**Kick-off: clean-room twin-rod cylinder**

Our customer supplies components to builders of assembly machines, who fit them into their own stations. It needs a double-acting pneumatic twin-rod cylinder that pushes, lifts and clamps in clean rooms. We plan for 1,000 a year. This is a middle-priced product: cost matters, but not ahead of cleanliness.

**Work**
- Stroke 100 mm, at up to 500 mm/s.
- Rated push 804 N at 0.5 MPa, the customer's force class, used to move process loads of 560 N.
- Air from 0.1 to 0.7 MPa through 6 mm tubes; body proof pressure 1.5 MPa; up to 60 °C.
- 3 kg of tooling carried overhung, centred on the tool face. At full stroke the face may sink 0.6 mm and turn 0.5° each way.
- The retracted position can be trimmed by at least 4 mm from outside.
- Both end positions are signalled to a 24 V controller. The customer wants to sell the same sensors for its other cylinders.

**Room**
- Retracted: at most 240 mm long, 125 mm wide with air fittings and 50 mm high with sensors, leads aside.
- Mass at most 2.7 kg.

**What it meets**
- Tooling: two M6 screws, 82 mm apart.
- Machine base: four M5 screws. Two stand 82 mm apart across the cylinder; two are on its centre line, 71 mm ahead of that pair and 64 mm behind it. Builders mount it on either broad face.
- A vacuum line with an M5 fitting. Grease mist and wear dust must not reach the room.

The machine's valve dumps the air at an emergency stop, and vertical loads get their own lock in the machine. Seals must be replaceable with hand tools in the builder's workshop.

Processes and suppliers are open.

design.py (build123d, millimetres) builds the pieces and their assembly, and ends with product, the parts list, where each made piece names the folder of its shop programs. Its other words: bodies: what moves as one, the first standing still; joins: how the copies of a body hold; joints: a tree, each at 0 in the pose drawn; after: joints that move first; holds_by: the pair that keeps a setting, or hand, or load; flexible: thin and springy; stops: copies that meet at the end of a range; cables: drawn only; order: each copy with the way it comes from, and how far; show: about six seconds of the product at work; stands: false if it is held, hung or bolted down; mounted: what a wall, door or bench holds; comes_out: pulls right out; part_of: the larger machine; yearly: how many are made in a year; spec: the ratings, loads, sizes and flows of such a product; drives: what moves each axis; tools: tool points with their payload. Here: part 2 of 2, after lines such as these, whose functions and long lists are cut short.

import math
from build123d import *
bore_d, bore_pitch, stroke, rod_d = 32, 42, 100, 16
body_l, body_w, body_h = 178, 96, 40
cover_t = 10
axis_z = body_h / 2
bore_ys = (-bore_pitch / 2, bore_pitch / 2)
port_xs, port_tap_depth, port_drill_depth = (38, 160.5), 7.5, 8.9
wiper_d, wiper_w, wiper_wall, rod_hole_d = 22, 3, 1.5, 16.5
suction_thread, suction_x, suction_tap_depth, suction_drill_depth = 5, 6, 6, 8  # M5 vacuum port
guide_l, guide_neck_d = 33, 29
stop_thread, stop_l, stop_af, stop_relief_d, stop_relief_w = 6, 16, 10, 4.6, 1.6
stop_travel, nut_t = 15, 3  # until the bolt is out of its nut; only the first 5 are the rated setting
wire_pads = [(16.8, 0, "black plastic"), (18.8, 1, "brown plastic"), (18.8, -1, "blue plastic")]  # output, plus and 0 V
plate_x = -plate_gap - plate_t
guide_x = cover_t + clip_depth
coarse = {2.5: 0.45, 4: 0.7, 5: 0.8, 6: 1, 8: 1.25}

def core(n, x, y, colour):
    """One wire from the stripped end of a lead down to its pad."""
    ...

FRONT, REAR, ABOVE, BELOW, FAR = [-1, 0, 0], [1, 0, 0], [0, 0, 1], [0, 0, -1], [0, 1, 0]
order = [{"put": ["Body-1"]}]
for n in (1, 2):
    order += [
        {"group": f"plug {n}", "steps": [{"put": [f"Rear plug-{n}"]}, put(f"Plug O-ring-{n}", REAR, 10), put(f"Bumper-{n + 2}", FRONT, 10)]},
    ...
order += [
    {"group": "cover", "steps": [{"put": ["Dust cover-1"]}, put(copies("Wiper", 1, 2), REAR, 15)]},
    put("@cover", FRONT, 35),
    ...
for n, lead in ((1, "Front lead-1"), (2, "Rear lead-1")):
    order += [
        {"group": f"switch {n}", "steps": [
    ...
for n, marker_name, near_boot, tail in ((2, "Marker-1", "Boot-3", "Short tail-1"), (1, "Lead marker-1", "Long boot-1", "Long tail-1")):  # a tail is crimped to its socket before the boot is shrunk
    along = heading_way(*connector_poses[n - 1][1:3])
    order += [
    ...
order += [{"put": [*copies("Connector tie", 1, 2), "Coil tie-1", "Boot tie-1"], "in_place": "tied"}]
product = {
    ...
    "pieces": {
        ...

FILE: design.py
        "Connector socket": {"bought": "3-pole wire-to-wire connector socket 250 V 3 A", "material": "PA6", "finish": "#e6e2d0 plastic", "grams": 1.5},
        "Boot": {"bought": "heat-shrink sleeve 18 / 5", "material": "polyolefin", "finish": "black plastic", "grams": 0.5},
        "Long boot": {"bought": "heat-shrink sleeve 18 / 5", "material": "polyolefin", "finish": "black plastic", "grams": 0.7},
        "Sleeve": {"bought": "insulating sleeve 5 x 7.4", "material": "PVC", "finish": "black plastic", "grams": 0.8},
        "Marker": {"bought": "cable marker sleeve 2.8", "material": "PVC", "finish": "#eeeadc plastic", "grams": 0.1},
        "Oval marker": {"bought": "oval cable marker for 7.4", "material": "PVC", "finish": "#eeeadc plastic", "grams": 0.4},
        "Lead marker": {"bought": "oval cable marker for 2.8", "material": "PVC", "finish": "#eeeadc plastic", "grams": 0.5},
        "Boot tie": {"bought": "cable tie 2.4 x 100, black", "material": "PA6", "finish": "black plastic", "grams": 0.15},
        "Connector tie": {"bought": "cable tie 2.4 x 100", "material": "PA6", "finish": "#ecebe8 plastic", "grams": 0.25},
        "Coil tie": {"bought": "cable tie 2.4 x 100", "material": "PA6", "finish": "#ecebe8 plastic", "grams": 0.2},
    },
    "bodies": {
        "frame": ["Body-1"],
        "slide": ["End plate-1"] + [f"{name}-{n}" for n in (1, 2) for name in (
            "Rod", "Rod screw", "Magnet holder", "Magnet", "Piston", "Piston O-ring", "Piston seal", "Wear ring", "Piston screw")],
        "stop": ["Stop bolt-1", "Stop pad-1"]},
    "joins": [
        *[[f"Bush-{n}", f"Rod guide-{(n + 1) // 2}", "press"] for n in (1, 2, 3, 4)],
        *[[f"Bumper-{n}", f"Rod guide-{n}", "snap"] for n in (1, 2)],
        *[[f"Bumper-{n + 2}", f"Rear plug-{n}", "snap"] for n in (1, 2)],
        *[[f"{name}-{n}", f"Rod-{n}", "glue"] for n in (1, 2) for name in ("Rod screw", "Piston screw")],  # thread locker
        *[[f"Wiper-{n}", "Dust cover-1", "press"] for n in (1, 2)],
        *[[f"{name}-{n}", f"Switch case-{n}", "glue"] for n in (1, 2) for name in ("Potting", "Lamp lens")],
        *[[f"Potting-{n}", f"Switch board-{n}", "glue"] for n in (1, 2)],
        *[[f"Boot-{n}", f"Connector plug-{n}", "crimp"] for n in (1, 2)],  # all four boots are shrunk on with heat
        ["Boot-3", "Connector socket-2", "crimp"],
        ["Long boot-1", "Connector socket-1", "crimp"],
        ["Sleeve-1", "Long boot-1", "press"],
        ["Oval marker-1", "Sleeve-1", "press"],
        *[[f"Connector tie-{n}", "Boot-1", "tie"] for n in (1, 2)],
        *[[f"Connector plug-{n}", f"Connector socket-{n}", "press"] for n in (1, 2)],  # latched, and pulled apart by hand
        ["Front lead-1", "Switch case-1", "glue"],
        ["Rear lead-1", "Switch case-2", "glue"],
        ["Front lead-1", "Potting-1", "glue"],
        ["Rear lead-1", "Potting-2", "glue"],
        ["Rear lead-1", "Connector plug-1", "crimp"],  # in all four shells each core is crimped to a contact that latches in
        ["Front lead-1", "Connector plug-2", "crimp"],
        ["Long tail-1", "Connector socket-1", "crimp"],
        ["Short tail-1", "Connector socket-2", "crimp"],
        ["Marker-1", "Front lead-1", "press"],
        ["Lead marker-1", "Rear lead-1", "press"],
        ["Coil tie-1", "Rear lead-1", "tie"],
        ["Boot tie-1", "Boot-3", "tie"],
        *[[f"Circlip-{n}", "Body-1", "snap"] for n in (1, 2)],
        ["Stop pad-1", "Stop bolt-1", "snap"],
        ["Air tube-1", "Elbow-2", "press"]],  # the fitting's collet grips it
    "joints": [{"name": "stroke", "type": "slide", "on": "frame", "moves": "slide", "at": [guide_x, bore_ys[0], axis_z], "axis": FRONT, "range": [0, stroke]},
               {"name": "stop setting", "type": "screw", "on": "frame", "moves": "stop", "at": [0, 0, axis_z], "axis": FRONT, "pitch": coarse[stop_thread],
                "range": [0, 360 * stop_travel / coarse[stop_thread]], "after": {"stroke": stroke}, "holds_by": ["Lock nut-1", "Stop bolt-1"], "comes_out": True}],
    "stops": [{"joint": "stroke", "at": 0, "between": ["End plate-1", "Stop pad-1"]},
              {"joint": "stroke", "at": 0, "between": ["Piston-1", "Bumper-3"]},
              {"joint": "stroke", "at": stroke, "between": ["Magnet holder-1", "Bumper-1"]}],
    "drives": [{"joint": "stroke", "by": ["Body-1", "Piston-1"], "rated": 804, "peak": 1126, "speed": 500, "brake": False}],
    "tools": [{"on": "End plate-1", "at": [plate_x, 0, axis_z], "payload_kg": 3}],  # an estimate, carried overhung; a guided load is pushed with the full force
    # Rail: 24 V DC from the machine's controller, 10 mA a switch. There is no motor, brake, encoder, fan or stop button: the machine's valve drives and dumps the air.
    # Front switch (extended): plus, output and 0 V in its lead -> connector 2 -> tail -> a controller input.
    # Rear switch (retracted): plus, output and 0 V in its lead -> connector 1 -> tail -> a controller input.
    "cables": [core(n, *pad) for n in (0, 1) for pad in wire_pads],
    "order": order,
    "show": [{"move": {"stroke": stroke}, "seconds": 1.2}, {"light": True, "seconds": 0.6}, {"move": {"stroke": 0}, "seconds": 1.2}, {"light": True, "seconds": 0.6},
             {"move": {"stroke": stroke}, "seconds": 0.8}, {"light": True, "seconds": 0.6}, {"move": {"stroke": 0}, "seconds": 1}],
    "stands": False,
    "mounted": ["Body-1"],
    "part_of": "assembly machine",
    "spec": {
        "grams": 2400,
        "volts": 24,
        "work": [{"drive": "stroke", "by": "fluid", "out": "stroke", "travel": stroke, "newtons": 560, "rated": 804}],
        "loads": [{"in": "Body-1", "bar": 15}, {"on": "End plate-1", "newtons": 1126, "way": REAR, "at": [plate_x, 0, axis_z]}],
        "mates": [["End plate-1", "M6"], ["Dust cover-1", "M5"]],
        "flows": [  # from each elbow to the near bore; from the suction port to the near rod's chamber
            *[{"of": "air", "bar": 7, "in": [cover_t + x, body_w / 2, axis_z], "out": [cover_t + x, bore_ys[0] + (bore_d + guide_neck_d) / 4, axis_z], "bore": 3} for x in port_xs],
            {"of": "air", "bar": 0, "in": [suction_x, body_w / 2 - 2, axis_z], "out": [cover_t - 1, bore_ys[0] - (wiper_d + rod_d) / 4, axis_z], "bore": 2}]},
}
